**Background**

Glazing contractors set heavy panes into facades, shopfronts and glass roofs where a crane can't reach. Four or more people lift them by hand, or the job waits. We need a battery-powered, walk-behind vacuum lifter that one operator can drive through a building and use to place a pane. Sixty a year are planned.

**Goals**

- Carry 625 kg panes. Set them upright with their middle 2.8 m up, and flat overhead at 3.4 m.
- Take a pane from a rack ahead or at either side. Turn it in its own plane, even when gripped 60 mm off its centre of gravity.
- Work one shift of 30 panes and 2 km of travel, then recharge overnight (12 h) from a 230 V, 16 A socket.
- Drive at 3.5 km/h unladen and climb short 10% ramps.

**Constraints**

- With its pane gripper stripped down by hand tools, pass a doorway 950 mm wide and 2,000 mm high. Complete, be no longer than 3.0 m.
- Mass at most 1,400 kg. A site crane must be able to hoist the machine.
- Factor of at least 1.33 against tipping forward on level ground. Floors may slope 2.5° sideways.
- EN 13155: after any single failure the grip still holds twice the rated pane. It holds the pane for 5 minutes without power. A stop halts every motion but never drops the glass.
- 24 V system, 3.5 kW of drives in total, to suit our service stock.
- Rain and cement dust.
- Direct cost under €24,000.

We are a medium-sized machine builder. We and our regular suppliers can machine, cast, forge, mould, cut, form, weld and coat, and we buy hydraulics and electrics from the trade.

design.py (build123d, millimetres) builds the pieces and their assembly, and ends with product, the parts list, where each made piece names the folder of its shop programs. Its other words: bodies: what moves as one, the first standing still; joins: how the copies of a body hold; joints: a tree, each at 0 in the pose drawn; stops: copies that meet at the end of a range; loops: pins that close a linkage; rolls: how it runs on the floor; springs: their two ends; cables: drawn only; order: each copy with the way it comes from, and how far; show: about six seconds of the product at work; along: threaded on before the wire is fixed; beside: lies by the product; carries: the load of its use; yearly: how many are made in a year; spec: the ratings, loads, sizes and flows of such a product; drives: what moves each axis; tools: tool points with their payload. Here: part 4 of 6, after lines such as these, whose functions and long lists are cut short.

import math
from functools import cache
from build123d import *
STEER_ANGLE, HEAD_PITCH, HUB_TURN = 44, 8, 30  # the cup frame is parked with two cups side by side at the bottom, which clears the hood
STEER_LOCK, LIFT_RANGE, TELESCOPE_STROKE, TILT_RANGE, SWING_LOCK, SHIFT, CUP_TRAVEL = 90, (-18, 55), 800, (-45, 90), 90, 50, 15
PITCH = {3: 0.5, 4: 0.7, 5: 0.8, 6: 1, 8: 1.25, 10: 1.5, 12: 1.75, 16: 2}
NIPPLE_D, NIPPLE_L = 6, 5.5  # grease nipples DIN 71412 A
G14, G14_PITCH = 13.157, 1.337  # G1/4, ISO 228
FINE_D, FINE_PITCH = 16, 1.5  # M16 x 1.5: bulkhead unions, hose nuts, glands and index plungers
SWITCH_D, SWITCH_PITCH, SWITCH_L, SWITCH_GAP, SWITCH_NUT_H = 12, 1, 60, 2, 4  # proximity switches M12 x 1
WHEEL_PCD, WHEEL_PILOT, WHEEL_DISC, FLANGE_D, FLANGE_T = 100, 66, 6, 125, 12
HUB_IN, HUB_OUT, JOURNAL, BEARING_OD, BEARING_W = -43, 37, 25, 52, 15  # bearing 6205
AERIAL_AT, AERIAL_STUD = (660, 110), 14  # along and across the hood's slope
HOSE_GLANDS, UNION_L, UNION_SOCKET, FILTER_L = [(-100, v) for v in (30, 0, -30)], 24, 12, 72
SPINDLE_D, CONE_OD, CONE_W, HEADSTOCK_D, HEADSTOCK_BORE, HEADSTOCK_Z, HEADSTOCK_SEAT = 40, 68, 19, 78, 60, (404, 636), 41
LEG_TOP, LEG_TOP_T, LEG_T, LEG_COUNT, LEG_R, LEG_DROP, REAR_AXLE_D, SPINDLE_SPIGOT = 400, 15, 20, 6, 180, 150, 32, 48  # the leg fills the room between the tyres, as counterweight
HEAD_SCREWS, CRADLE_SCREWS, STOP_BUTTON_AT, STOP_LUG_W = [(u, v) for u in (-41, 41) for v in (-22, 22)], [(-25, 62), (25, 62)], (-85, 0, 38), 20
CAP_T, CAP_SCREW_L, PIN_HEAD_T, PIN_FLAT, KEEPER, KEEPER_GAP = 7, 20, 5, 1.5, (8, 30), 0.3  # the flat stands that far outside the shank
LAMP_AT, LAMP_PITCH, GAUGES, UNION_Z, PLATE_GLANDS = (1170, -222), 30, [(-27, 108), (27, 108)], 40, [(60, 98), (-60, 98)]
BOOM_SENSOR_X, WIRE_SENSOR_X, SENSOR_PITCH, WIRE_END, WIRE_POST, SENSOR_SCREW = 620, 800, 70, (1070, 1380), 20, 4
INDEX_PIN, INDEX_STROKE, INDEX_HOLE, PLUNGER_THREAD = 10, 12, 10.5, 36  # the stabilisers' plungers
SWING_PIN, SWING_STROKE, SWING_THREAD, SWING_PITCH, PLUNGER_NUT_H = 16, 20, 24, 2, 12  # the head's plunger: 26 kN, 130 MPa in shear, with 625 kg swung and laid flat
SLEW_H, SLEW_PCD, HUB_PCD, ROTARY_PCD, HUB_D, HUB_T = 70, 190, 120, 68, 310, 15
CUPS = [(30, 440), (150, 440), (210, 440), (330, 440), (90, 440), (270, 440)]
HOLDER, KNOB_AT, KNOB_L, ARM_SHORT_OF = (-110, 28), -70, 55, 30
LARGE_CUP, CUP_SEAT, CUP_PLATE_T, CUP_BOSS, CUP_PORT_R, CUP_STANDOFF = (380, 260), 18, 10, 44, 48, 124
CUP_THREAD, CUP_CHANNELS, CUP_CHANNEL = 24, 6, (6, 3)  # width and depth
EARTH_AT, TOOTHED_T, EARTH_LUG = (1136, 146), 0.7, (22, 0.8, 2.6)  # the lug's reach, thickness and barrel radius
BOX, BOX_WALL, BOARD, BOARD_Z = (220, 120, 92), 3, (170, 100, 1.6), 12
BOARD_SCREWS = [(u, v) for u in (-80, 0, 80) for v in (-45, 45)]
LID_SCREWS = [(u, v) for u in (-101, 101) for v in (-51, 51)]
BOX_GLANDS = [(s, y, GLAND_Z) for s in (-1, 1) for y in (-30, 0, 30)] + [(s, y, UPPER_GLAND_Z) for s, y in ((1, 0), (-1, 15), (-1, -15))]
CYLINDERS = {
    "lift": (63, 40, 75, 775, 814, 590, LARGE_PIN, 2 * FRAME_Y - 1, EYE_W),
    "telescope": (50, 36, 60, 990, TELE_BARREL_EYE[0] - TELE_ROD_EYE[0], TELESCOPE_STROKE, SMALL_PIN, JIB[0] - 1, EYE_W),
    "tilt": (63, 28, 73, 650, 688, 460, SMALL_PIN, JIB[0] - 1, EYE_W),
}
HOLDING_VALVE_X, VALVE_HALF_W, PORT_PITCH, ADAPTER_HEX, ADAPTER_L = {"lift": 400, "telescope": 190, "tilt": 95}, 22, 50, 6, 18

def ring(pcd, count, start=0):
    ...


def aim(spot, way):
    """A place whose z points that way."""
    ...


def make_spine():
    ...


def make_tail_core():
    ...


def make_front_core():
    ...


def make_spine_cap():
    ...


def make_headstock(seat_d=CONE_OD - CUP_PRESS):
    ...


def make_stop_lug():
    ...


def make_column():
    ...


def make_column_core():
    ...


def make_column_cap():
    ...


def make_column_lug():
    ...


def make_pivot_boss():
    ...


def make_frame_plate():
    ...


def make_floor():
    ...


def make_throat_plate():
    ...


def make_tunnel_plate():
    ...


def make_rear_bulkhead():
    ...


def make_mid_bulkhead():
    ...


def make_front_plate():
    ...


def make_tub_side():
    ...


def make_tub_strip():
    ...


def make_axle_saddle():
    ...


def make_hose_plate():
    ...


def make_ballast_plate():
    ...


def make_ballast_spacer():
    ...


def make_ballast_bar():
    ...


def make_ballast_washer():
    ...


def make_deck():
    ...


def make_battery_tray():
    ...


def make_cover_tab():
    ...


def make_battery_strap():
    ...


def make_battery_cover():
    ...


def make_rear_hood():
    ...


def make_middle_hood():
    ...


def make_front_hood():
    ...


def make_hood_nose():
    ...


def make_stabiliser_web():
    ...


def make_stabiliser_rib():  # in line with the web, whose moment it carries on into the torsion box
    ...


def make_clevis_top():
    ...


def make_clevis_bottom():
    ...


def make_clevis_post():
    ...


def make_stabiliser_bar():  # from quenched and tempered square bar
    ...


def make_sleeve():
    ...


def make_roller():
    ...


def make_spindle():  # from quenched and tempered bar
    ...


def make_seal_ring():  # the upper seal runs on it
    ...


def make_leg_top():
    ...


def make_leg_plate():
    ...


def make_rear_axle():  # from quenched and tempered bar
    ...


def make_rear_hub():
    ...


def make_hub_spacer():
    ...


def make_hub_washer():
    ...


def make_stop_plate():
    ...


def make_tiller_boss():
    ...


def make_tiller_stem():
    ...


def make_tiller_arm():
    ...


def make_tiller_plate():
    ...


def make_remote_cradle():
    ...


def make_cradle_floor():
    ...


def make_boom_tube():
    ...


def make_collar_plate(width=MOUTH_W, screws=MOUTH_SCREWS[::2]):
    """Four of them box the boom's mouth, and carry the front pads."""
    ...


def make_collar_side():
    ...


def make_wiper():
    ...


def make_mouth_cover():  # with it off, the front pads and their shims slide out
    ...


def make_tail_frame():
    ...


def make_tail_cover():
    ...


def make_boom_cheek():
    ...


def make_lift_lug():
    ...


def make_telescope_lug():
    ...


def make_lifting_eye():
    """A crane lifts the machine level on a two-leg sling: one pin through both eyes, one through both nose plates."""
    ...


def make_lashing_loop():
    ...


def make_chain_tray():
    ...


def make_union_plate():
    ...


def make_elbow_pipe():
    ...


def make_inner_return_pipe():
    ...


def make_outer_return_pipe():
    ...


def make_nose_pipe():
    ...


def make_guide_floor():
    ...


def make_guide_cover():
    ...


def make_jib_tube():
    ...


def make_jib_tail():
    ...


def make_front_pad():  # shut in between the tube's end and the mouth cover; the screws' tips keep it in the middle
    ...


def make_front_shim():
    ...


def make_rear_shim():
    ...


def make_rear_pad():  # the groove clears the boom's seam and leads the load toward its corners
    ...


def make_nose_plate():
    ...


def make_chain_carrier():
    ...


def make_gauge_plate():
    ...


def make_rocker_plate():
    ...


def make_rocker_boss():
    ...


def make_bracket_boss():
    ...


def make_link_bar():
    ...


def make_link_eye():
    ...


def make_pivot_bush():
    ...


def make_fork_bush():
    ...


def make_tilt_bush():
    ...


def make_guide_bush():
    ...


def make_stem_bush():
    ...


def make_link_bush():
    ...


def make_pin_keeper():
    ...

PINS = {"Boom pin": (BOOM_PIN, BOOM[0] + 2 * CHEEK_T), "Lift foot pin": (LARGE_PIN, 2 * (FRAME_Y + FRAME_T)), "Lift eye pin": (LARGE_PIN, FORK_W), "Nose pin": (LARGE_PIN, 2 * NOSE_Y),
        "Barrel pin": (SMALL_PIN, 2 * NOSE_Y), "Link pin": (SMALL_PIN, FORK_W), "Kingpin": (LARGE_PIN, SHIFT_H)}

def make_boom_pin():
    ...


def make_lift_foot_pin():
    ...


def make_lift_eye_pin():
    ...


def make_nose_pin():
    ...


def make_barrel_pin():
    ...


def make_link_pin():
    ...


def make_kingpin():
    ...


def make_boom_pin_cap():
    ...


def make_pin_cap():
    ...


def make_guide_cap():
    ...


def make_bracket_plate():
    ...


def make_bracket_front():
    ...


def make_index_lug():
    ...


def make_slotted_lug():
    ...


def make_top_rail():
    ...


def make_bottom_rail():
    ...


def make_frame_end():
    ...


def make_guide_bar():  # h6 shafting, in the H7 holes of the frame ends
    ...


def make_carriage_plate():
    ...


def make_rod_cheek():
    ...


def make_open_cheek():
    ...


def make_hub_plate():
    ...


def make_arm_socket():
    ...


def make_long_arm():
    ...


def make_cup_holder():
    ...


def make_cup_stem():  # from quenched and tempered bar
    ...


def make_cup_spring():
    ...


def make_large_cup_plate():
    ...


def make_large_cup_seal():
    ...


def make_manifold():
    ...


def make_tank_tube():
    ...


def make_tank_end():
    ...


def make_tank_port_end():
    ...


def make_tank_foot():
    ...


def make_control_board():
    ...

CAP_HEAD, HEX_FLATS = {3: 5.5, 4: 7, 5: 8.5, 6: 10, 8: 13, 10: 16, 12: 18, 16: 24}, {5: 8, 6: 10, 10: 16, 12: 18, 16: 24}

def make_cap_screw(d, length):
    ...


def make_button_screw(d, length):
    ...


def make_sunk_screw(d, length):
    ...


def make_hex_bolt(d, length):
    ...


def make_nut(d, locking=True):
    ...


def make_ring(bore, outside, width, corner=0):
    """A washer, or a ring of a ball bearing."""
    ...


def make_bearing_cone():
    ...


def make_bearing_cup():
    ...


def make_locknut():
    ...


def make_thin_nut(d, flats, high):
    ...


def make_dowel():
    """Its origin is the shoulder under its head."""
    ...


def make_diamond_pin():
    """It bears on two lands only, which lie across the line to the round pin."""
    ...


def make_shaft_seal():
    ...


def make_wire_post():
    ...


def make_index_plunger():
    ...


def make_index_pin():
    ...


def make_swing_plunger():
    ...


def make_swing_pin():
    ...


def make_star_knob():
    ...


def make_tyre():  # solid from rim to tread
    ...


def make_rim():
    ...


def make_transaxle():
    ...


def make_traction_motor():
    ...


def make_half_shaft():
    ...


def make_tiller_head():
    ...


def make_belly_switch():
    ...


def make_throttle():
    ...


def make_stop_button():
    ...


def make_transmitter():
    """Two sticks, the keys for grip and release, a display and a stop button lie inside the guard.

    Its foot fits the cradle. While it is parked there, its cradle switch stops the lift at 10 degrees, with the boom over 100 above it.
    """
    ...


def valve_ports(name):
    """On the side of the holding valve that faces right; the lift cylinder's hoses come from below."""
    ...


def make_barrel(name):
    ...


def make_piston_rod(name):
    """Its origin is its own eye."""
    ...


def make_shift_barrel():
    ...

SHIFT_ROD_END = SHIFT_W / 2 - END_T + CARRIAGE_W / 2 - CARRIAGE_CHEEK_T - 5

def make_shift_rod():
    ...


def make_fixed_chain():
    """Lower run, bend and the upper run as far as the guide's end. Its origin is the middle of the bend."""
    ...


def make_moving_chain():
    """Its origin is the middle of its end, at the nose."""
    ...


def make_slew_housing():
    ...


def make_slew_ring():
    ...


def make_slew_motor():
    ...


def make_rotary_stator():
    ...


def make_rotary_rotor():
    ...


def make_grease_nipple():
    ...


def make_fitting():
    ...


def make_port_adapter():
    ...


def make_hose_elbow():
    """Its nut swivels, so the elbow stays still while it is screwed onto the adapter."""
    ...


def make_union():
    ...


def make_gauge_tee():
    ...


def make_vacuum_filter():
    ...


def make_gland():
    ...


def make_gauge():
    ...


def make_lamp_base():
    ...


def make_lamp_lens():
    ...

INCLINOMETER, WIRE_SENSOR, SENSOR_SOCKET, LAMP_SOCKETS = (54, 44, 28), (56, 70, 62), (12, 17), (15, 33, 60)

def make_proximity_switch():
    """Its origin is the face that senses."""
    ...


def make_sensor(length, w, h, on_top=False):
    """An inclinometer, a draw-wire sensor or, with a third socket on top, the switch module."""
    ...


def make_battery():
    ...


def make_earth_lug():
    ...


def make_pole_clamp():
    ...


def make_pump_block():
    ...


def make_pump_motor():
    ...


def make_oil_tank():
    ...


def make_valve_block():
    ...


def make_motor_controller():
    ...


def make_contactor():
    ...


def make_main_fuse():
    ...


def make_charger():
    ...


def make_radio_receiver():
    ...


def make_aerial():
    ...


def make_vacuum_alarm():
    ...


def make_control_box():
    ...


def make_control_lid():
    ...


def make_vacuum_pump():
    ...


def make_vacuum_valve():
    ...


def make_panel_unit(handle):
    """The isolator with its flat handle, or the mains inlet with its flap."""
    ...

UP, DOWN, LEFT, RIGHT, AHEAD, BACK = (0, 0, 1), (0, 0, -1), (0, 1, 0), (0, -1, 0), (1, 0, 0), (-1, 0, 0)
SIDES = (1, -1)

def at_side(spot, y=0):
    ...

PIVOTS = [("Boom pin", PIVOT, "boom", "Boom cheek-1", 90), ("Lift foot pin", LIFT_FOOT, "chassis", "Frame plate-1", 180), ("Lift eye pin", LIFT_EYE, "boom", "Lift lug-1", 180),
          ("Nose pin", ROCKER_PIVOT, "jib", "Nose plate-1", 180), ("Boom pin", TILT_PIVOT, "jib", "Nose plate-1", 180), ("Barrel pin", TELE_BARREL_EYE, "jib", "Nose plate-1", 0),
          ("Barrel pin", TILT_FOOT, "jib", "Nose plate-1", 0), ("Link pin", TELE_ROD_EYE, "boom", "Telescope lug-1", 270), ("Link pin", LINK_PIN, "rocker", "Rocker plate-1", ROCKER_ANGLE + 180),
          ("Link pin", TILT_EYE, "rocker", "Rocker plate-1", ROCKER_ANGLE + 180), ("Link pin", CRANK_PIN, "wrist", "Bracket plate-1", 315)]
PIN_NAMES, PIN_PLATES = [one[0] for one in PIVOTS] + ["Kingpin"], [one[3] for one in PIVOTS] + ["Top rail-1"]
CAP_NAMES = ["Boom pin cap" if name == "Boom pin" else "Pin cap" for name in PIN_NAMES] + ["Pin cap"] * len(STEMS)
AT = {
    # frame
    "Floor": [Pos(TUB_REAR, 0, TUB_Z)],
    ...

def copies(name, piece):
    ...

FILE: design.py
if __name__ == "__main__":
    assembly = Compound(children=[
        AT["Floor"][0] * make_floor(),  # Floor-1
        *copies("Frame plate", make_frame_plate()),  # Frame plate
        AT["Column"][0] * make_column(),  # Column-1
        AT["Column core"][0] * make_column_core(),  # Column core-1
        AT["Column cap"][0] * make_column_cap(),  # Column cap-1
        *copies("Column lug", make_column_lug()),  # Column lug
        AT["Pivot boss"][0] * make_pivot_boss(),  # Pivot boss-1
        AT["Spine"][0] * make_spine(),  # Spine-1
        AT["Tail core"][0] * make_tail_core(),  # Tail core-1
        AT["Front core"][0] * make_front_core(),  # Front core-1
        AT["Spine cap"][0] * make_spine_cap(),  # Spine cap-1
        AT["Headstock"][0] * make_headstock(),  # Headstock-1
        AT["Stop lug"][0] * make_stop_lug(),  # Stop lug-1
        *copies("Ballast spacer", make_ballast_spacer()),  # Ballast spacer
        AT["Throat plate"][0] * make_throat_plate(),  # Throat plate-1
        *copies("Rear bulkhead", make_rear_bulkhead()),  # Rear bulkhead
        AT["Mid bulkhead"][0] * make_mid_bulkhead(),  # Mid bulkhead-1
        AT["Tunnel plate"][0] * make_tunnel_plate(),  # Tunnel plate-1
        *copies("Stabiliser rib", make_stabiliser_rib()),  # Stabiliser rib
        *copies("Tub side", make_tub_side()),  # Tub side
        AT["Front plate"][0] * make_front_plate(),  # Front plate-1
        *copies("Axle saddle", make_axle_saddle()),  # Axle saddle
        AT["Hose plate"][0] * make_hose_plate(),  # Hose plate-1
        *copies("Battery tray", make_battery_tray()),  # Battery tray
        *copies("Cover tab", make_cover_tab()),  # Cover tab
        *copies("Stabiliser web", make_stabiliser_web()),  # Stabiliser web
        *copies("Clevis top", make_clevis_top()),  # Clevis top
        *copies("Clevis bottom", make_clevis_bottom()),  # Clevis bottom
        *copies("Clevis post", make_clevis_post()),  # Clevis post
        *copies("Pivot bush", make_pivot_bush()),  # Pivot bush
        *copies("Ballast bar", make_ballast_bar()),  # Ballast bar
        *copies("Ballast plate", make_ballast_plate()),  # Ballast plate
        *copies("Ballast washer", make_ballast_washer()),  # Ballast washer
        *copies("Ballast bolt", make_hex_bolt(10, 30)),  # Ballast bolt
        *copies("Stabiliser bar", make_stabiliser_bar()),  # Stabiliser bar
        *copies("Sleeve", make_sleeve()),  # Sleeve
        *copies("Stabiliser bolt", make_hex_bolt(12, 70)),  # Stabiliser bolt
        *copies("Roller bolt", make_hex_bolt(12, 60)),  # Roller bolt
        *copies("Roller", make_roller()),  # Roller
        *copies("Roller washer", make_ring(13, 24, 2.5)),  # Roller washer
        *copies("Index plunger", make_index_plunger()),  # Index plunger
        *copies("Index pin", make_index_pin()),  # Index pin
        *copies("Proximity switch", make_proximity_switch()),  # Proximity switch
        *copies("Switch nut", make_thin_nut(SWITCH_D, 17, SWITCH_NUT_H)),  # Switch nut
        AT["Transaxle"][0] * make_transaxle(),  # Transaxle-1
        AT["Traction motor"][0] * make_traction_motor(),  # Traction motor-1
        *copies("Half shaft", make_half_shaft()),  # Half shaft
        *copies("Axle bolt", make_hex_bolt(12, 35)),  # Axle bolt
        *copies("Tyre", make_tyre()),  # Tyre
        *copies("Rim", make_rim()),  # Rim
        *copies("Wheel bolt", make_hex_bolt(12, 20)),  # Wheel bolt
        AT["Leg top"][0] * make_leg_top(),  # Leg top-1
        *copies("Leg plate", make_leg_plate()),  # Leg plate
        AT["Rear axle"][0] * make_rear_axle(),  # Rear axle-1
        AT["Spindle"][0] * make_spindle(),  # Spindle-1
        *copies("Steering cone", make_bearing_cone()),  # Steering cone
        *copies("Steering cup", make_bearing_cup()),  # Steering cup
        *copies("Steering seal", make_shaft_seal()),  # Steering seal
        AT["Seal ring"][0] * make_seal_ring(),  # Seal ring-1
        AT["Locknut"][0] * make_locknut(),  # Locknut-1
        *copies("Rear hub", make_rear_hub()),  # Rear hub
        *copies("Hub bearing inner", make_ring(JOURNAL, 33.6, BEARING_W, 1)),  # Hub bearing inner
        *copies("Hub bearing outer", make_ring(34, BEARING_OD, BEARING_W, 1)),  # Hub bearing outer
        *copies("Hub spacer", make_hub_spacer()),  # Hub spacer
        *copies("Hub washer", make_hub_washer()),  # Hub washer
        *copies("Hub nut", make_nut(16)),  # Hub nut
        AT["Stop plate"][0] * make_stop_plate(),  # Stop plate-1
        AT["Tiller boss"][0] * make_tiller_boss(),  # Tiller boss-1
        AT["Tiller stem"][0] * make_tiller_stem(),  # Tiller stem-1
        AT["Tiller arm"][0] * make_tiller_arm(),  # Tiller arm-1
        AT["Tiller plate"][0] * make_tiller_plate(),  # Tiller plate-1
        AT["Tiller bolt"][0] * make_hex_bolt(10, 75),  # Tiller bolt-1
        AT["Tiller nut"][0] * make_nut(10),  # Tiller nut-1
        AT["Tiller head"][0] * make_tiller_head(),  # Tiller head-1
        AT["Belly switch"][0] * make_belly_switch(),  # Belly switch-1
        *copies("Throttle", make_throttle()),  # Throttle
        AT["Stop button"][0] * make_stop_button(),  # Stop button-1
        *copies("Tiller head screw", make_cap_screw(6, 20)),  # Tiller head screw
        AT["Remote cradle"][0] * make_remote_cradle(),  # Remote cradle-1
        AT["Cradle floor"][0] * make_cradle_floor(),  # Cradle floor-1
        AT["Transmitter"][0] * make_transmitter(),  # Transmitter-1
        *copies("Cradle screw", make_button_screw(6, 8)),  # Cradle screw
        *copies("Vacuum pump", make_vacuum_pump()),  # Vacuum pump
        *copies("Vacuum valve", make_vacuum_valve()),  # Vacuum valve
        *copies("Tank foot", make_tank_foot()),  # Tank foot
        *copies("Tank tube", make_tank_tube()),  # Tank tube
        *copies("Tank end", make_tank_end()),  # Tank end
        *copies("Tank port end", make_tank_port_end()),  # Tank port end
        *copies("Tank fitting", make_fitting()),  # Tank fitting
        *copies("Floor screw", make_cap_screw(6, 10)),  # Floor screw
        AT["Vacuum alarm"][0] * make_vacuum_alarm(),  # Vacuum alarm-1
        *copies("Alarm screw", make_cap_screw(6, 10)),  # Alarm screw
        AT["Deck"][0] * make_deck(),  # Deck-1
        *copies("Deck screw", make_cap_screw(5, 16)),  # Deck screw
        AT["Pump block"][0] * make_pump_block(),  # Pump block-1
        AT["Valve block"][0] * make_valve_block(),  # Valve block-1
        AT["Pump controller"][0] * make_motor_controller(),  # Pump controller-1
        AT["Traction controller"][0] * make_motor_controller(),  # Traction controller-1
        AT["Contactor"][0] * make_contactor(),  # Contactor-1
        AT["Main fuse"][0] * make_main_fuse(),  # Main fuse-1
        AT["Control box"][0] * make_control_box(),  # Control box-1
        AT["Charger"][0] * make_charger(),  # Charger-1
        AT["Radio receiver"][0] * make_radio_receiver(),  # Radio receiver-1
        AT["Pump motor"][0] * make_pump_motor(),  # Pump motor-1
        AT["Oil tank"][0] * make_oil_tank(),  # Oil tank-1
        *copies("Unit screw", make_cap_screw(6, 10)),  # Unit screw
        AT["Control board"][0] * make_control_board(),  # Control board-1
        *copies("Board screw", make_cap_screw(3, 8)),  # Board screw
        *copies("Gland", make_gland()),  # Gland
        AT["Control lid"][0] * make_control_lid(),  # Control lid-1
        *copies("Lid screw", make_cap_screw(4, 12)),  # Lid screw
        *copies("Battery", make_battery()),  # Battery
        *copies("Battery strap", make_battery_strap()),  # Battery strap
        *copies("Strap screw", make_cap_screw(6, 16)),  # Strap screw
        *copies("Strap nut", make_nut(6)),  # Strap nut
        *copies("Pole clamp", make_pole_clamp()),  # Pole clamp
        AT["Earth stud"][0] * make_button_screw(6, 12),  # Earth stud-1
        *copies("Earth lock washer", make_ring(6.4, 11, TOOTHED_T)),  # Earth lock washer
        *copies("Earth lug", make_earth_lug()),  # Earth lug
        AT["Earth nut"][0] * make_nut(6),  # Earth nut-1
        AT["Earth screw"][0] * make_cap_screw(6, 8),  # Earth screw-1
        *copies("Union", make_union()),  # Union
        *copies("Elbow pipe", make_elbow_pipe()),  # Elbow pipe
        *copies("Vacuum filter", make_vacuum_filter()),  # Vacuum filter
        *copies("Inner return pipe", make_inner_return_pipe()),  # Inner return pipe
        *copies("Outer return pipe", make_outer_return_pipe()),  # Outer return pipe
        *copies("Gauge tee", make_gauge_tee()),  # Gauge tee
        *copies("Nose pipe", make_nose_pipe()),  # Nose pipe
        *copies("Battery cover", make_battery_cover()),  # Battery cover
        *copies("Cover screw", make_button_screw(6, 8)),  # Cover screw
        AT["Rear hood"][0] * make_rear_hood(),  # Rear hood-1
        AT["Middle hood"][0] * make_middle_hood(),  # Middle hood-1
        AT["Front hood"][0] * make_front_hood(),  # Front hood-1
        AT["Hood nose"][0] * make_hood_nose(),  # Hood nose-1
        *copies("Hood screw", make_button_screw(6, 8)),  # Hood screw
        *copies("Tub strip", make_tub_strip()),  # Tub strip
        *copies("Strip screw", make_button_screw(6, 8)),  # Strip screw
        AT["Aerial"][0] * make_aerial(),  # Aerial-1
        AT["Aerial nut"][0] * make_thin_nut(FINE_D, HEX_FLATS[FINE_D], 8),  # Aerial nut-1
        AT["Isolator"][0] * make_panel_unit(handle=True),  # Isolator-1
        AT["Mains inlet"][0] * make_panel_unit(handle=False),  # Mains inlet-1
        *copies("Panel screw", make_button_screw(5, 16)),  # Panel screw
        *copies("Panel nut", make_nut(5, locking=False)),  # Panel nut
        AT["Boom tube"][0] * make_boom_tube(),  # Boom tube-1
        *copies("Collar plate", make_collar_plate()),  # Collar plate
        *copies("Collar side", make_collar_side()),  # Collar side
        AT["Wiper"][0] * make_wiper(),  # Wiper-1
        AT["Mouth cover"][0] * make_mouth_cover(),  # Mouth cover-1
        *copies("Mouth screw", make_button_screw(6, 16)),  # Mouth screw
        AT["Tail frame"][0] * make_tail_frame(),  # Tail frame-1
        AT["Tail cover"][0] * make_tail_cover(),  # Tail cover-1
        *copies("Tail screw", make_button_screw(6, 12)),  # Tail screw
        *copies("Boom cheek", make_boom_cheek()),  # Boom cheek
        *copies("Lift lug", make_lift_lug()),  # Lift lug
        *copies("Telescope lug", make_telescope_lug()),  # Telescope lug
        *copies("Lifting eye", make_lifting_eye()),  # Lifting eye
        *copies("Lashing loop", make_lashing_loop()),  # Lashing loop
        AT["Chain tray"][0] * make_chain_tray(),  # Chain tray-1
        AT["Union plate"][0] * make_union_plate(),  # Union plate-1
        AT["Guide floor"][0] * make_guide_floor(),  # Guide floor-1
        AT["Guide cover"][0] * make_guide_cover(),  # Guide cover-1
        *copies("Front pad", make_front_pad()),  # Front pad
        *copies("Front shim", make_front_shim()),  # Front shim
        *copies("Front pad screw", make_button_screw(8, 16)),  # Front pad screw
        AT["Fixed chain"][0] * make_fixed_chain(),  # Fixed chain-1
        AT["Moving chain"][0] * make_moving_chain(),  # Moving chain-1
        *copies("Chain foot screw", make_cap_screw(6, 16)),  # Chain foot screw
        *copies("Chain end screw", make_cap_screw(6, 20)),  # Chain end screw
        *copies("Chain nut", make_nut(6)),  # Chain nut
        *copies("Inclinometer", make_sensor(*INCLINOMETER)),  # Inclinometer
        AT["Wire sensor"][0] * make_sensor(*WIRE_SENSOR),  # Wire sensor-1
        AT["Wire post"][0] * make_wire_post(),  # Wire post-1
        AT["Switch module"][0] * make_sensor(*INCLINOMETER, on_top=True),  # Switch module-1
        *copies("Sensor screw", make_cap_screw(SENSOR_SCREW, 8)),  # Sensor screw
        AT["Jib tube"][0] * make_jib_tube(),  # Jib tube-1
        AT["Jib tail"][0] * make_jib_tail(),  # Jib tail-1
        *copies("Rear shim", make_rear_shim()),  # Rear shim
        *copies("Nose plate", make_nose_plate()),  # Nose plate
        AT["Chain carrier"][0] * make_chain_carrier(),  # Chain carrier-1
        AT["Gauge plate"][0] * make_gauge_plate(),  # Gauge plate-1
        *copies("Rear pad", make_rear_pad()),  # Rear pad
        *copies("Rear pad screw", make_sunk_screw(5, 16)),  # Rear pad screw
        *copies("Gauge", make_gauge()),  # Gauge
        AT["Lamp base"][0] * make_lamp_base(),  # Lamp base-1
        AT["Green lamp"][0] * make_lamp_lens(),  # Green lamp-1
        AT["Red lamp"][0] * make_lamp_lens(),  # Red lamp-1
        *copies("Lamp screw", make_cap_screw(5, 16)),  # Lamp screw
        AT["Lift barrel"][0] * make_barrel("lift"),  # Lift barrel-1
        AT["Lift rod"][0] * make_piston_rod("lift"),  # Lift rod-1
        AT["Telescope barrel"][0] * make_barrel("telescope"),  # Telescope barrel-1
        AT["Telescope rod"][0] * make_piston_rod("telescope"),  # Telescope rod-1
        AT["Tilt barrel"][0] * make_barrel("tilt"),  # Tilt barrel-1
        AT["Tilt rod"][0] * make_piston_rod("tilt"),  # Tilt rod-1
        *copies("Hose elbow", make_hose_elbow()),  # Hose elbow
        *copies("Port adapter", make_port_adapter()),  # Port adapter
        *copies("Rocker plate", make_rocker_plate()),  # Rocker plate
        AT["Rocker boss"][0] * make_rocker_boss(),  # Rocker boss-1
        AT["Bracket boss"][0] * make_bracket_boss(),  # Bracket boss-1
        *copies("Grease nipple", make_grease_nipple()),  # Grease nipple
        *copies("Fork bush", make_fork_bush()),  # Fork bush
        *copies("Tilt bush", make_tilt_bush()),  # Tilt bush
        AT["Link bar"][0] * make_link_bar(),  # Link bar-1
        *copies("Link eye", make_link_eye()),  # Link eye
        *copies("Link bush", make_link_bush()),  # Link bush
        *copies("Boom pin", make_boom_pin()),  # Boom pin
        AT["Lift foot pin"][0] * make_lift_foot_pin(),  # Lift foot pin-1
        AT["Lift eye pin"][0] * make_lift_eye_pin(),  # Lift eye pin-1
        AT["Nose pin"][0] * make_nose_pin(),  # Nose pin-1
        *copies("Barrel pin", make_barrel_pin()),  # Barrel pin
        *copies("Link pin", make_link_pin()),  # Link pin
        AT["Kingpin"][0] * make_kingpin(),  # Kingpin-1
        *copies("Boom pin cap", make_boom_pin_cap()),  # Boom pin cap
        *copies("Pin cap", make_pin_cap()),  # Pin cap
        *copies("Pin keeper", make_pin_keeper()),  # Pin keeper
        *copies("Head keeper", make_pin_keeper()),  # Head keeper
        *copies("Cap screw", make_sunk_screw(8, CAP_SCREW_L)),  # Cap screw
        *copies("Bracket plate", make_bracket_plate()),  # Bracket plate
        AT["Bracket front"][0] * make_bracket_front(),  # Bracket front-1
        AT["Index lug"][0] * make_index_lug(),  # Index lug-1
        AT["Slotted lug"][0] * make_slotted_lug(),  # Slotted lug-1
        AT["Top rail"][0] * make_top_rail(),  # Top rail-1
        AT["Bottom rail"][0] * make_bottom_rail(),  # Bottom rail-1
        *copies("Frame end", make_frame_end()),  # Frame end
        AT["Swing stop screw"][0] * make_cap_screw(16, 35),  # Swing stop screw-1
        AT["Plunger nut"][0] * make_thin_nut(SWING_THREAD, 36, PLUNGER_NUT_H),  # Plunger nut-1
        AT["Swing plunger"][0] * make_swing_plunger(),  # Swing plunger-1
        AT["Swing pin"][0] * make_swing_pin(),  # Swing pin-1
        *copies("Guide bar", make_guide_bar()),  # Guide bar
        *copies("Guide cap", make_guide_cap()),  # Guide cap
        *copies("Guide screw", make_sunk_screw(8, CAP_SCREW_L)),  # Guide screw
        AT["Shift barrel screw"][0] * make_sunk_screw(12, 30),  # Shift barrel screw-1
        AT["Shift barrel"][0] * make_shift_barrel(),  # Shift barrel-1
        AT["Shift rod"][0] * make_shift_rod(),  # Shift rod-1
        AT["Shift rod screw"][0] * make_cap_screw(10, 35),  # Shift rod screw-1
        AT["Carriage plate"][0] * make_carriage_plate(),  # Carriage plate-1
        AT["Open cheek"][0] * make_open_cheek(),  # Open cheek-1
        AT["Rod cheek"][0] * make_rod_cheek(),  # Rod cheek-1
        *copies("Guide bush", make_guide_bush()),  # Guide bush
        AT["Slew housing"][0] * make_slew_housing(),  # Slew housing-1
        AT["Slew motor"][0] * make_slew_motor(),  # Slew motor-1
        AT["Slew ring"][0] * make_slew_ring(),  # Slew ring-1
        *copies("Slew screw", make_cap_screw(10, 25)),  # Slew screw
        AT["Rotary stator"][0] * make_rotary_stator(),  # Rotary stator-1
        AT["Rotary rotor"][0] * make_rotary_rotor(),  # Rotary rotor-1
        *copies("Rotary screw", make_cap_screw(6, 12)),  # Rotary screw
        AT["Hub plate"][0] * make_hub_plate(),  # Hub plate-1
        AT["Hub dowel"][0] * make_dowel(),  # Hub dowel-1
        AT["Diamond pin"][0] * make_diamond_pin(),  # Diamond pin-1
        *copies("Hub screw", make_cap_screw(12, 35)),  # Hub screw
        *copies("Arm socket", make_arm_socket()),  # Arm socket
        *copies("Long arm", make_long_arm()),  # Long arm
        *copies("Arm bolt", make_hex_bolt(12, 65)),  # Arm bolt
        *copies("Arm nut", make_nut(12)),  # Arm nut
        *copies("Manifold", make_manifold()),  # Manifold
        *copies("Manifold screw", make_cap_screw(5, 25)),  # Manifold screw
        *copies("Manifold fitting", make_fitting()),  # Manifold fitting
        *copies("Cup holder", make_cup_holder()),  # Cup holder
        *copies("Weld nut", make_nut(10, locking=False)),  # Weld nut
        *copies("Star knob", make_star_knob()),  # Star knob
        *copies("Stem bush", make_stem_bush()),  # Stem bush
        *copies("Cup stem", make_cup_stem()),  # Cup stem
        *copies("Cup spring", make_cup_spring()),  # Cup spring
        *copies("Large cup plate", make_large_cup_plate()),  # Large cup plate
        *copies("Large cup seal", make_large_cup_seal()),  # Large cup seal
        *copies("Cup fitting", make_fitting()),  # Cup fitting
    ])


# Materials and makers' units

RED, BLACK, ZINC = "#8f1722 paint", "#1d1f22 paint", "zinc steel"
S355, S235, DC01, CRMO, BRONZE, ALU, POM = "structural steel S355", "mild steel S235", "steel DC01", "alloy steel 42CrMo4", "phosphor bronze", "aluminium 6061-T6", "acetal (POM)"
MADE = [
    (S355, RED, "Frame plate, Column, Column cap, Column lug, Pivot boss, Spine, Spine cap, Headstock, Stop lug, Ballast spacer, Throat plate, Stabiliser web, Boom tube, Tail frame, Boom cheek, Lift lug, "
                "Telescope lug, Lifting eye, Union plate, Jib tube, Nose plate, Gauge plate, Rocker plate, Rocker boss, Link bar, Link eye, Hub plate, Arm socket, Axle saddle, Collar plate, Collar side, Jib tail, Pin keeper"),
    (S235, RED, "Tail cover, Lashing loop, Chain tray, Guide floor, Guide cover, Chain carrier, Mouth cover, Tail core, Front core, Column core"),
    (S355, BLACK, "Floor, Rear bulkhead, Mid bulkhead, Tub side, Front plate, Hose plate, Cover tab, Leg top, Leg plate, Tunnel plate, Stabiliser rib, Stop plate, Tiller boss, Tiller stem, Tiller arm, Tiller plate, "
                  "Tank foot, Tank tube, Tank end, Tank port end, Carriage plate, Open cheek, Rod cheek"),
    (S235, BLACK, "Ballast plate, Battery tray"),
    (DC01, BLACK, "Battery cover, Rear hood, Middle hood, Front hood, Hood nose, Tub strip"),
    (S355, "#9a9da1 paint", "Clevis top, Clevis bottom, Clevis post"),
    (S355, ZINC, "Ballast bar, Ballast washer, Rear hub, Hub spacer, Hub washer, Sleeve, Bracket boss, Boom pin cap, Pin cap, Guide cap, Bracket plate, Bracket front, Index lug, Slotted lug, Top rail, Bottom rail, "
                 "Frame end, Long arm, Cup holder, Seal ring, Head keeper"),
    (CRMO, "#d6a21e paint", "Stabiliser bar"),
    (S235, ZINC, "Deck"),
    (DC01, ZINC, "Battery strap, Remote cradle, Cradle floor, Front shim, Rear shim"),
    (CRMO, ZINC, "Cup stem, " + ", ".join(PINS)),
    ("hardened shaft steel", "chrome", "Guide bar"),
    (BRONZE, "bronze", "Pivot bush, Stem bush"),
    (POM, "white plastic", "Roller, Front pad, Rear pad"),
    (ALU, "aluminium", "Manifold"),
    ("rubber NBR", "black rubber", "Wiper"),
    ("stainless steel 304", "stainless steel", "Cup spring, Elbow pipe, Inner return pipe, Outer return pipe, Nose pipe"),
    (CRMO, BLACK, "Rear axle, Spindle"),
    ("FR4", "green plastic", "Control board"),
]
# Every screw without a locknut is set with medium-strength thread locker. The arm bolts are cross pins, and their locknuts are only snug.
STANDARD = {
    "ISO4017 M10x30": "Ballast bolt", "ISO4017 M10x75": "Tiller bolt", "ISO4017 M12x20": "Wheel bolt", "ISO4017 M12x35": "Axle bolt", "ISO4017 M12x60": "Roller bolt",
    "ISO4017 M12x70": "Stabiliser bolt", "ISO4017 M12x65": "Arm bolt",
    "ISO4762 M3x8": "Board screw", "ISO4762 M4x8": "Sensor screw", "ISO4762 M4x12": "Lid screw", "ISO4762 M5x16": "Deck screw, Lamp screw", "ISO4762 M5x25": "Manifold screw", "ISO4762 M6x8": "Earth screw",
    "ISO4762 M6x10": "Floor screw, Unit screw, Alarm screw", "ISO4762 M6x12": "Rotary screw", "ISO4762 M6x16": "Strap screw, Chain foot screw", "ISO4762 M6x20": "Tiller head screw, Chain end screw",
    "ISO4762 M10x25": "Slew screw", "ISO4762 M10x35": "Shift rod screw", "ISO4762 M12x35": "Hub screw", "ISO4762 M16x35": "Swing stop screw",
    "ISO7380 M5x16": "Panel screw", "ISO7380 M6x8": "Cradle screw, Cover screw, Hood screw, Strip screw", "ISO7380 M6x12": "Tail screw, Earth stud", "ISO7380 M6x16": "Mouth screw", "ISO7380 M8x16": "Front pad screw",
    "ISO10642 M5x16": "Rear pad screw", "ISO10642 M8x20": "Cap screw, Guide screw", "ISO10642 M12x30": "Shift barrel screw",
    "ISO4032 M5": "Panel nut", "ISO7040 M6": "Strap nut, Chain nut, Earth nut", "ISO7040 M10": "Tiller nut", "ISO7040 M12": "Arm nut", "ISO7040 M16": "Hub nut", "ISO7089 M12": "Roller washer",
    "BEARING 6205": "Hub bearing inner, Hub bearing outer", "GLAND M16": "Gland",
}


def thread(d, a, b, male=False, pitch=None):
    return {"male": male, "d": d, "pitch": pitch or PITCH[d], "from": list(a), "to": list(b)}


def taps(d, points, z0, z1):
    return [thread(d, (u, v, z0), (u, v, z1)) for u, v in points]


def stud(d, length, pitch):
    return [thread(d, (0, 0, 0), (0, 0, -length), True, pitch)]


def ports(name):
    return [thread(G14, (x, y, z), (x, y - math.copysign(12, y), z), pitch=G14_PITCH) for x, y, z in valve_ports(name)]


def unit(name, material, **parts):
    """The parts of one bought unit: finish, grams and, if it has any, threads."""
    return {part.replace("_", " "): {"bought": name, "material": material, "finish": its[0], "grams": its[1], **({"threads": its[2]} if len(its) > 2 else {})} for part, its in parts.items()}


def suction_pad(size, cup, plate_grams, seal_grams):
    name, raised = f"suction pad {cup[0]} for glass, with push-on EPDM seal, friction 0.6", CUP_PLATE_T + 4
    threads = [*taps(16, [(0, 0)], CUP_BOSS, CUP_BOSS - CUP_THREAD - 6), thread(G14, (CUP_PORT_R, 0, raised), (CUP_PORT_R, 0, 0), pitch=G14_PITCH)]
    return {**unit(name, "aluminium", **{f"{size} cup plate": (CAST, plate_grams, threads)}), **unit(name, "rubber EPDM", **{f"{size} cup seal": ("black rubber", seal_grams)})}


PLASTIC, CAST, CHROME = "black plastic", "aluminium", "chrome"
WHEEL_UNIT = "industrial wheel 16 x 6-8, solid rubber tyre with block tread vulcanised on steel rim, 4 holes on 100, rated 1495 kg at 6 km/h"
BOUGHT = {
    **unit(WHEEL_UNIT, "rubber NR", Tyre=("#34312c rubber", 16000)), **unit(WHEEL_UNIT, "steel", Rim=("#b9bdc2 paint", 3500)),
    **unit("transaxle gear motor 24 V 1.2 kW, 40:1, with differential, encoder and spring brake", "steel", Transaxle=(CAST, 19000), Traction_motor=(BLACK, 13000), Half_shaft=(ZINC, 3000, taps(12, ring(WHEEL_PCD, 4, 45), 0, -FLANGE_T))),
    **unit("tapered roller bearing 32008", "steel", Steering_cone=("steel", 190), Steering_cup=("steel", 85)),
    **unit("locknut KM8, M40 x 1.5, self-locking", "steel", Locknut=(ZINC, 85, [thread(SPINDLE_D, (0, 0, 0), (0, 0, 9), pitch=1.5)])),
    **unit("grease nipple DIN 71412 A M6", "steel", Grease_nipple=(ZINC, 3, stud(NIPPLE_D, NIPPLE_L, PITCH[NIPPLE_D]))),
    **unit("locating pin DIN 6321 B 8 x 10, round, hardened and ground", "steel", Hub_dowel=("steel", 6)),
    **unit("locating pin DIN 6321 C 8 x 10, diamond, hardened and ground", "steel", Diamond_pin=("steel", 4)),
    **unit("weld nut DIN 929 M10", "mild steel S235", Weld_nut=(ZINC, 10, taps(10, [(0, 0)], 0, 8.4))),
    **unit("star knob DIN 6336 M10 x 55", "PA6", Star_knob=(PLASTIC, 75, stud(10, KNOB_L, PITCH[10]))),
    **unit("spring index plunger M16 x 1.5, pin 10, stroke 12", "steel", Index_plunger=(ZINC, 45, stud(FINE_D, PLUNGER_THREAD, FINE_PITCH)), Index_pin=(PLASTIC, 55)),
    **unit("spring index plunger M24 x 2, hardened pin 16, stroke 20, with position switch 24 V", "steel", Swing_plunger=(ZINC, 170, stud(SWING_THREAD, PLUNGER_THREAD, SWING_PITCH)), Swing_pin=(PLASTIC, 170)),
    **unit("thin nut ISO 8675 M24 x 2", "steel", Plunger_nut=(ZINC, 60, [thread(SWING_THREAD, (0, 0, 0), (0, 0, PLUNGER_NUT_H), pitch=SWING_PITCH)])),
    **unit("thin nut ISO 8675 M16 x 1.5", "steel", Aerial_nut=(ZINC, 18, [thread(FINE_D, (0, 0, 0), (0, 0, 8), pitch=FINE_PITCH)])),
    **unit("inductive proximity switch M12 x 1, 24 V, range 4 mm", "brass", Proximity_switch=("nickel", 30, [thread(SWITCH_D, (0, 0, 0), (0, 0, SWITCH_L - 8), True, SWITCH_PITCH)])),
    **unit("thin nut M12 x 1", "brass", Switch_nut=("nickel", 5, [thread(SWITCH_D, (0, 0, 0), (0, 0, SWITCH_NUT_H), pitch=SWITCH_PITCH)])),
    **unit("input module 24 V, CAN, for two switches, IP67", "aluminium", Switch_module=(PLASTIC, 130)),
    **unit("spacer bolt M4 x 20", "steel", Wire_post=(ZINC, 7, stud(SENSOR_SCREW, 8, PITCH[SENSOR_SCREW]) + taps(SENSOR_SCREW, [(0, 0)], WIRE_POST, WIRE_POST - 8))),
    **unit("shaft seal DIN 3760 AS 50 x 68 x 8", "rubber NBR", Steering_seal=("black rubber", 25)),
    **unit("self-lubricating flanged bush 30 x 38 x 20, graphite-plugged bronze, 100 MPa", "bronze", Fork_bush=("bronze", 105)),
    **unit("self-lubricating flanged bush 40 x 50 x 30, graphite-plugged bronze, 100 MPa", "bronze", Tilt_bush=("bronze", 220)),
    **unit("self-lubricating flanged bush 35 x 42 x 30, graphite-plugged bronze, with wiper", "bronze", Guide_bush=("bronze", 135)),
    **unit("self-lubricating bush 25 x 31 x 51, graphite-plugged bronze, 100 MPa", "bronze", Link_bush=("bronze", 110)),
    **suction_pad("Large", LARGE_CUP, 1800, 1100),
    **unit("radio transmitter with its own battery: two sticks, grip key, two release keys, stop button, display and cradle switch", "PA6", Transmitter=("#d9531e plastic", 1700)),
    **unit("puck aerial, M16 x 1.5, with coaxial lead", "ASA", Aerial=(PLASTIC, 60, stud(FINE_D, AERIAL_STUD, FINE_PITCH))),
    **unit("vacuum and power failure alarm for two circuits, 24 V, 100 dB, with its own battery", "PC", Vacuum_alarm=("#b8242f plastic", 260)),
    **unit("in-line vacuum filter with clear bowl, stem 10", "PC", Vacuum_filter=("clear", 30)),
    **unit("tiller head 24 V, CAN, with butterfly throttles and belly switch", "PA6", Tiller_head=("#2b2d30 plastic", 1600, [thread(6, (0, v, z), (-17, v, z)) for v, z in HEAD_SCREWS] + [thread(22, STOP_BUTTON_AT, Vector(STOP_BUTTON_AT) - Vector(0, 0, 30), pitch=1.5)]),
           Belly_switch=("#b8242f plastic", 90), Throttle=(PLASTIC, 20)),
    **unit("emergency stop button 22 mm, two channels, 24 V 6 A", "PA6", Stop_button=("#e03a22 plastic", 60, stud(22, 26, 1.5))),
    **unit("hydraulic cylinder 63/40 x 590 with holding valve and pressure sensor", "steel", Lift_barrel=(BLACK, 13500), Lift_rod=(CHROME, 8000)),
    **unit("hydraulic cylinder 50/36 x 800 with holding valve", "steel", Telescope_barrel=(BLACK, 9800, ports("telescope")), Telescope_rod=(CHROME, 10000)),
    **unit("hydraulic cylinder 63/28 x 460 with double holding valve", "steel", Tilt_barrel=(BLACK, 9400, ports("tilt")), Tilt_rod=(CHROME, 4000)),
    **unit("hydraulic cylinder 32/20 x 100", "steel", Shift_barrel=(BLACK, 1200, taps(12, [(0, 0)], 0, 22)), Shift_rod=(CHROME, 560, taps(10, [(0, 0)], SHIFT_ROD_END, SHIFT_ROD_END - 20))),
    **unit("cable chain 55 x 104, bend radius 110", "PA6", Fixed_chain=(PLASTIC, 2900), Moving_chain=(PLASTIC, 1100)),
    **unit("slew drive 5 inch, 62:1 self-locking worm gearbox, tilting moment 3 kN m, output 600 N m, with gear motor 24 V 120 W, encoder and CAN driver", "steel",
           Slew_housing=(BLACK, 10500, taps(10, ring(SLEW_PCD, 6, 30), 0, 20)), Slew_motor=(BLACK, 2000),
           Slew_ring=("steel", 7000, taps(12, ring(HUB_PCD, 8, 22.5), SLEW_H, SLEW_H - 24))),
    **unit("rotary union for vacuum, two passages", "aluminium", Rotary_stator=(PLASTIC, 320), Rotary_rotor=("steel", 700)),
    **unit("push-in fitting G1/4 for 8 mm hose", "brass", **{name: ("nickel", 16, stud(G14, 7, G14_PITCH)) for name in ("Tank_fitting", "Manifold_fitting", "Cup_fitting")}),
    **unit("bulkhead union 10L, M16 x 1.5", "steel", Union=(ZINC, 80, stud(FINE_D, UNION_L, FINE_PITCH))),
    **unit("push-in tee with stem, 10 x 10 x 4", "brass", Gauge_tee=("nickel", 35)),
    **unit("stud adapter G1/4 to 10L, M16 x 1.5", "steel", Port_adapter=(ZINC, 30, stud(G14, 10, G14_PITCH) + [thread(FINE_D, (0, 0, ADAPTER_HEX), (0, 0, ADAPTER_L), True, FINE_PITCH)])),
    **unit("swaged hose elbow 10L with swivel nut M16 x 1.5", "steel", Hose_elbow=(ZINC, 95, [thread(FINE_D, (0, 0, ADAPTER_HEX + 3), (0, 0, ADAPTER_L), pitch=FINE_PITCH)])),
    **unit("vacuum gauge 50, -1 to 0 bar, G1/4", "steel", Gauge=("stainless steel", 110, stud(G14, 18, G14_PITCH))),
    **unit("signal tower 50 mm, 24 V 3 W, CAN, green and red, with buzzer", "PC", Lamp_base=(PLASTIC, 110, taps(5, [(s * LAMP_PITCH / 2, 0) for s in SIDES], 0, 14)), Green_lamp=("#25e04a plastic", 45), Red_lamp=("#b0281e plastic", 45)),
    **unit("inclinometer 24 V, CAN, for pitch and side slope", "aluminium", Inclinometer=(PLASTIC, 150)),
    **unit("draw-wire sensor 1250 mm, 24 V, CAN", "aluminium", Wire_sensor=(PLASTIC, 420)),
    **unit("gel battery 12 V 150 Ah, DIN size A", "PP", Battery=("#55595e plastic", 46000)),
    **unit("toothed lock washer DIN 6798 A 6.4", "steel", Earth_lock_washer=(ZINC, 0.4)),
    **unit("ring lug M6 for 2.5 mm2", "copper", Earth_lug=("nickel", 1.5)),
    **unit("battery pole clamp in an insulating cover", "brass", Pole_clamp=(PLASTIC, 60)),
    **unit("hydraulic power pack 24 V 2 kW, 6 l/min, 180 bar, with filled tank", "steel", Pump_block=(CAST, 4200), Pump_motor=(BLACK, 8500), Oil_tank=("white plastic", 4300)),
    **unit("valve block, four proportional valves with pilot check valves, coils 24 V 1 A", "aluminium", Valve_block=(CAST, 6500)),
    **unit("pump motor controller 24 V 150 A, CAN", "aluminium", Pump_controller=("#274a86 plastic", 700)),
    **unit("traction controller 24 V 180 A, CAN, with brake output", "aluminium", Traction_controller=("#274a86 plastic", 700)),
    **unit("contactor 24 V 200 A, coil 0.4 A", "PA6", Contactor=(PLASTIC, 450)),
    **unit("fuse block: main fuse 200 A, blade fuses 15 A, 20 A and 25 A, minus post", "PA6", Main_fuse=(PLASTIC, 170)),
    **unit("battery charger 230 V to 24 V 20 A, sealed", "aluminium", Charger=(CAST, 2600)),
    **unit("radio receiver 24 V, CAN, two stop relays and a release relay", "PA6", Radio_receiver=("#d9531e plastic", 450)),
    **unit("enclosure 220 x 120 x 96, IP65", "PC", Control_lid=("light grey plastic", 130),
           Control_box=("light grey plastic", 420, taps(4, LID_SCREWS, BOX[2], BOX[2] - 12) + taps(3, BOARD_SCREWS, BOARD_Z, BOARD_Z - 8)
                        + [thread(FINE_D, (s * BOX[0] / 2, y, z), (s * (BOX[0] / 2 - 5), y, z), pitch=FINE_PITCH) for s, y, z in BOX_GLANDS])),
    **unit("two-stage diaphragm vacuum pump 24 V 48 W, 30 l/min, -0.9 bar", "aluminium", Vacuum_pump=(CAST, 1400)),

    **unit("vacuum valve unit 24 V 8 W with check valve, latching grip and release valve, sensor, pump switch and alarm switch", "aluminium", Vacuum_valve=(CAST, 650)),
    **unit("battery isolator switch 24 V 250 A", "PA6", Isolator=(PLASTIC, 300)),
    **unit("mains inlet 230 V 16 A with flap", "PA6", Mains_inlet=(PLASTIC, 130)),
}


def named(*items):
    """Copies by name: "Pin" for all of them, "Pin-2" for one, "Pin-2..5" for a run."""
    found = []
    for item in (one for text in items for one in text.split(", ")):
        name, _, number = (item, "", f"1..{len(AT[item])}") if item in AT else item.rpartition("-")
        first, _, last = number.partition("..")
        found += [f"{name}-{k}" for k in range(int(first), int(last or first) + 1)]
    return found


def place_of(copy):
    name, _, number = copy.rpartition("-")
    return AT[name][int(number) - 1]


def point(place, *spot):
    return [round(v, 4) for v in (place * Pos(*spot)).position]


def way(place, *direction):
    return [round(b - a, 6) for a, b in zip(place.position, (place * Pos(*direction)).position)]


def nth(names, k):
    return f"{names[k]}-{names[:k + 1].count(names[k])}"


def pin_set(k):
    """Pin, cap and screw of the k-th pivot."""
    return [nth(PIN_NAMES, k), nth(CAP_NAMES, k), f"Cap screw-{k + 1}"]


def pins_of(body):
    return [copy for k, one in enumerate(PIVOTS) if one[2] == body for copy in (*pin_set(k), KEEPER_NAMES[k])]


HANDS, KEEPER_NAMES = ("left", "right"), named("Pin keeper, Head keeper")
CUP_NAMES = [(f"Large cup plate-{k}", f"Large cup seal-{k}") for k in range(1, len(CUPS) + 1)]
CUP_ENDS = [(nth(CAP_NAMES, len(PIN_NAMES) + k), f"Cap screw-{len(PIN_NAMES) + k + 1}") for k in range(len(CUPS))]
BODIES = {
    "chassis": named("Floor"),
    "steering": named("Leg top, Leg plate, Rear axle, Spindle, Steering cone, Seal ring, Locknut, Hub bearing inner, Hub spacer, Hub washer, Hub nut, Stop plate, Tiller boss, Tiller stem, Tiller arm, Tiller plate",
                      "Tiller bolt, Tiller nut, Tiller head, Belly switch, Throttle, Stop button, Tiller head screw, Remote cradle, Cradle floor, Cradle screw, Gland-17"),
    **{f"front {hand} wheel": named(f"Half shaft-{k}, Tyre-{k}, Rim-{k}, Wheel bolt-{4 * k - 3}..{4 * k}") for k, hand in enumerate(HANDS, 1)},
    **{f"rear {hand} wheel": named(f"Rear hub-{k}, Hub bearing outer-{2 * k - 1}..{2 * k}, Tyre-{k + 2}, Rim-{k + 2}, Wheel bolt-{4 * k + 5}..{4 * k + 8}") for k, hand in enumerate(HANDS, 1)},
    **{f"{hand} stabiliser": named(f"Stabiliser bar-{k}, Index plunger-{k}, Sleeve-{k + 2}, Roller washer-{k}, Roller bolt-{k}") for k, hand in enumerate(HANDS, 1)},
    **{f"{hand} lock": named(f"Index pin-{k}") for k, hand in enumerate(HANDS, 1)},
    **{f"{hand} roller": named(f"Roller-{k}") for k, hand in enumerate(HANDS, 1)},
    "lift barrel": named("Lift barrel"),
    "lift rod": named("Lift rod"),
    "boom": named("Boom tube, Tail frame, Tail cover, Tail screw, Boom cheek, Lift lug, Telescope lug, Lifting eye, Lashing loop-1, Chain tray, Union plate, Guide floor, Guide cover",
                  "Collar plate, Collar side, Wiper, Mouth cover, Mouth screw, Front pad, Front shim, Front pad screw",
                  "Fixed chain, Chain foot screw, Chain nut-1..2, Inclinometer-1, Wire sensor, Sensor screw-1..2, Sensor screw-5..6, Union-9..16, Inner return pipe, Outer return pipe, Gland-13..14", *pins_of("boom")),
    "jib": named("Jib tube, Jib tail, Nose plate, Chain carrier, Gauge plate, Rear pad, Rear shim, Rear pad screw, Gauge, Lamp base, Green lamp, Red lamp, Lamp screw, Moving chain, Chain end screw, Chain nut-3..4, Union-17..24",
                 "Gauge tee, Nose pipe, Gland-15..16, Wire post, Sensor screw-9", *pins_of("jib")),
    "telescope barrel": named("Telescope barrel, Port adapter-1..2, Hose elbow-1..2"),
    "telescope rod": named("Telescope rod"),
    "tilt barrel": named("Tilt barrel, Port adapter-3..4, Hose elbow-3..4"),
    "tilt rod": named("Tilt rod"),
    "rocker": named("Rocker plate, Rocker boss, Fork bush-1..2, Grease nipple-2", *pins_of("rocker")),
    "link": named("Link bar, Link eye, Link bush"),
    "wrist": named("Bracket plate, Bracket front, Index lug, Slotted lug, Bracket boss, Tilt bush, Fork bush-3..4, Grease nipple-3, Inclinometer-2, Sensor screw-3..4", *pins_of("wrist")),
    "shift frame": named("Top rail, Bottom rail, Frame end, Swing stop screw, Swing plunger, Plunger nut, Guide bar, Guide cap, Guide screw, Shift barrel, Shift barrel screw",
                         "Proximity switch-3, Switch nut-3, Switch module, Sensor screw-7..8, Head keeper-2", *pin_set(len(PIVOTS))),
    "swing lock": named("Swing pin"),
    "carriage": named("Carriage plate, Open cheek, Rod cheek, Guide bush, Shift rod, Shift rod screw, Slew housing, Slew motor, Slew screw, Rotary stator, Rotary screw"),
    "cup frame": named("Slew ring, Rotary rotor, Hub plate, Hub dowel, Diamond pin, Hub screw, Arm socket, Long arm, Arm bolt, Arm nut, Manifold, Manifold screw, Manifold fitting, Cup holder, Weld nut, Star knob, Stem bush, Cup spring"),
    **{f"cup {k}": named(f"Cup stem-{k}, Cup fitting-{k}", *cup, *ends) for k, (cup, ends) in enumerate(zip(CUP_NAMES, CUP_ENDS), 1)},
}


def join(kind, first, others):
    return [[named(first)[0], other, kind] for other in named(others)]


def join_each(kind, firsts, seconds):
    return [[a, b, kind] for a, b in zip(named(firsts), named(seconds))]


# All welds are MAG fillet or butt welds.
JOINS = [
    *join("weld", "Floor", "Frame plate, Throat plate, Rear bulkhead, Mid bulkhead, Stabiliser rib, Tub side"), *join("weld", "Column", "Frame plate, Spine, Column cap, Column core, Lashing loop-2"),
    *join("weld", "Spine", "Frame plate, Spine cap, Headstock, Stop lug, Ballast spacer, Tail core, Front core"), *join("weld", "Column cap", "Column lug"), *join("weld", "Pivot boss", "Column lug"),
    *join("weld", "Mid bulkhead", "Frame plate, Tub side"), *join("weld", "Front plate", "Tub side"), *join("weld", "Hose plate", "Rear bulkhead-2"), *join_each("weld", "Rear bulkhead", "Frame plate"),
    *join("weld", "Tunnel plate", "Frame plate, Mid bulkhead"), *join_each("weld", "Stabiliser rib", "Frame plate"),
    *[one for piece in ("Rear bulkhead", "Axle saddle", "Battery tray", "Stabiliser web", "Stabiliser rib") for one in join_each("weld", "Tub side", piece)],
    *join_each("weld", "Cover tab", "Battery tray, Battery tray"), *join_each("weld", "Stabiliser web", "Battery tray"), *join_each("weld", "Stabiliser web", "Clevis post"),
    *[one for plate in ("Clevis top", "Clevis bottom") for piece in ("Stabiliser web", "Clevis post") for one in join_each("weld", plate, piece)],
    *join("weld", "Rear hood", "Middle hood"), *join("weld", "Front hood", "Hood nose"),
    *[one for piece in ("Tank foot", "Tank end", "Tank port end") for one in join_each("weld", "Tank tube", piece)],
    *join("weld", "Leg top", "Spindle, Leg plate"), *join("weld", "Rear axle", f"Leg plate-1, Leg plate-{LEG_COUNT}"), *join("weld", "Remote cradle", "Cradle floor"),
    *join("weld", "Stop plate", "Tiller boss, Tiller stem"), *join("weld", "Tiller arm", "Tiller stem, Tiller plate"),
    *join("weld", "Boom tube", "Tail frame, Boom cheek, Lift lug, Telescope lug, Lifting eye, Lashing loop-1, Guide floor, Collar plate, Collar side"),
    *join("weld", "Collar plate-1", "Collar side"), *join("weld", "Collar plate-2", "Collar side"), *[[plate, keeper, "weld"] for plate, keeper in zip(PIN_PLATES, KEEPER_NAMES)],
    *join("weld", "Chain tray", "Boom cheek-2, Union plate"), *join("weld", "Guide floor", "Guide cover"),
    *join("weld", "Jib tube", "Nose plate, Jib tail"), *join("weld", "Chain carrier", "Nose plate-2, Gauge plate"),
    *join("weld", "Rocker boss", "Rocker plate"), *join("weld", "Link bar", "Link eye"), *join("weld", "Bracket boss", "Bracket plate"), *join("weld", "Bracket front", "Bracket plate, Index lug, Slotted lug"),
    *join("weld", "Top rail", "Frame end"), *join("weld", "Bottom rail", "Frame end"), *join("weld", "Carriage plate", "Open cheek, Rod cheek"), *join("weld", "Hub plate", "Arm socket"), *join_each("weld", "Cup holder", "Weld nut"),
    *join("press", "Pivot boss", "Pivot bush"), *join("press", "Bracket boss", "Tilt bush"), *join_each("press", "Rocker boss, Rocker boss, Index lug, Slotted lug", "Fork bush"), *join_each("press", "Link eye", "Link bush"),
    *join_each("press", "Open cheek, Rod cheek, Open cheek, Rod cheek", "Guide bush"), *join_each("press", "Cup holder", "Stem bush"),
    *join("press", "Headstock", "Steering cup, Steering seal"), *join("press", "Hub plate", "Hub dowel, Diamond pin"), *join_each("press", "Rear hub-1, Rear hub-1, Rear hub-2, Rear hub-2", "Hub bearing outer"),
    *join_each("clamp", "Battery-1, Battery-1, Battery-2, Battery-2", "Pole clamp"),
    # The power pack comes whole: its maker bolts the motor and clamps the tank on the block's spigots
    *join("press", "Pump block", "Pump motor, Oil tank"),
    # The unions' nuts draw cutting rings onto the pipes, and the tees grip theirs with collets; both can be undone
    *join_each("crimp", "Union-1, Union-5, Union-2..4, Union-6..18, Union-21..22, Gauge tee",
               "Vacuum filter, Elbow pipe, Inner return pipe, Outer return pipe, Gauge tee-1, Nose pipe-2, Gauge tee-2, Nose pipe-4, Nose pipe-1, Nose pipe-3"),
]


def hinge(name, on, moves, place, limits=None, **more):
    return {"name": name, "type": "hinge", "on": on, "moves": moves, "at": point(place, 0, 0, 0), "axis": way(place, *UP), **({"range": list(limits)} if limits else {}), **more}


def slide(name, on, moves, place, direction, limits, **more):
    return {"name": name, "type": "slide", "on": on, "moves": moves, "at": point(place, 0, 0, 0), "axis": way(place, *direction), "range": list(limits), **more}


def stroke_left(name, foot_at, eye_at):
    closed, stroke = CYLINDERS[name][4:6]
    return closed - math.dist(foot_at, eye_at), closed + stroke - math.dist(foot_at, eye_at)


def pitch_axis(spot):
    """Turning about it lowers what lies ahead."""
    return aim(at_side(spot), LEFT)


STEER_RANGE = (-STEER_LOCK - STEER_ANGLE, STEER_LOCK - STEER_ANGLE)
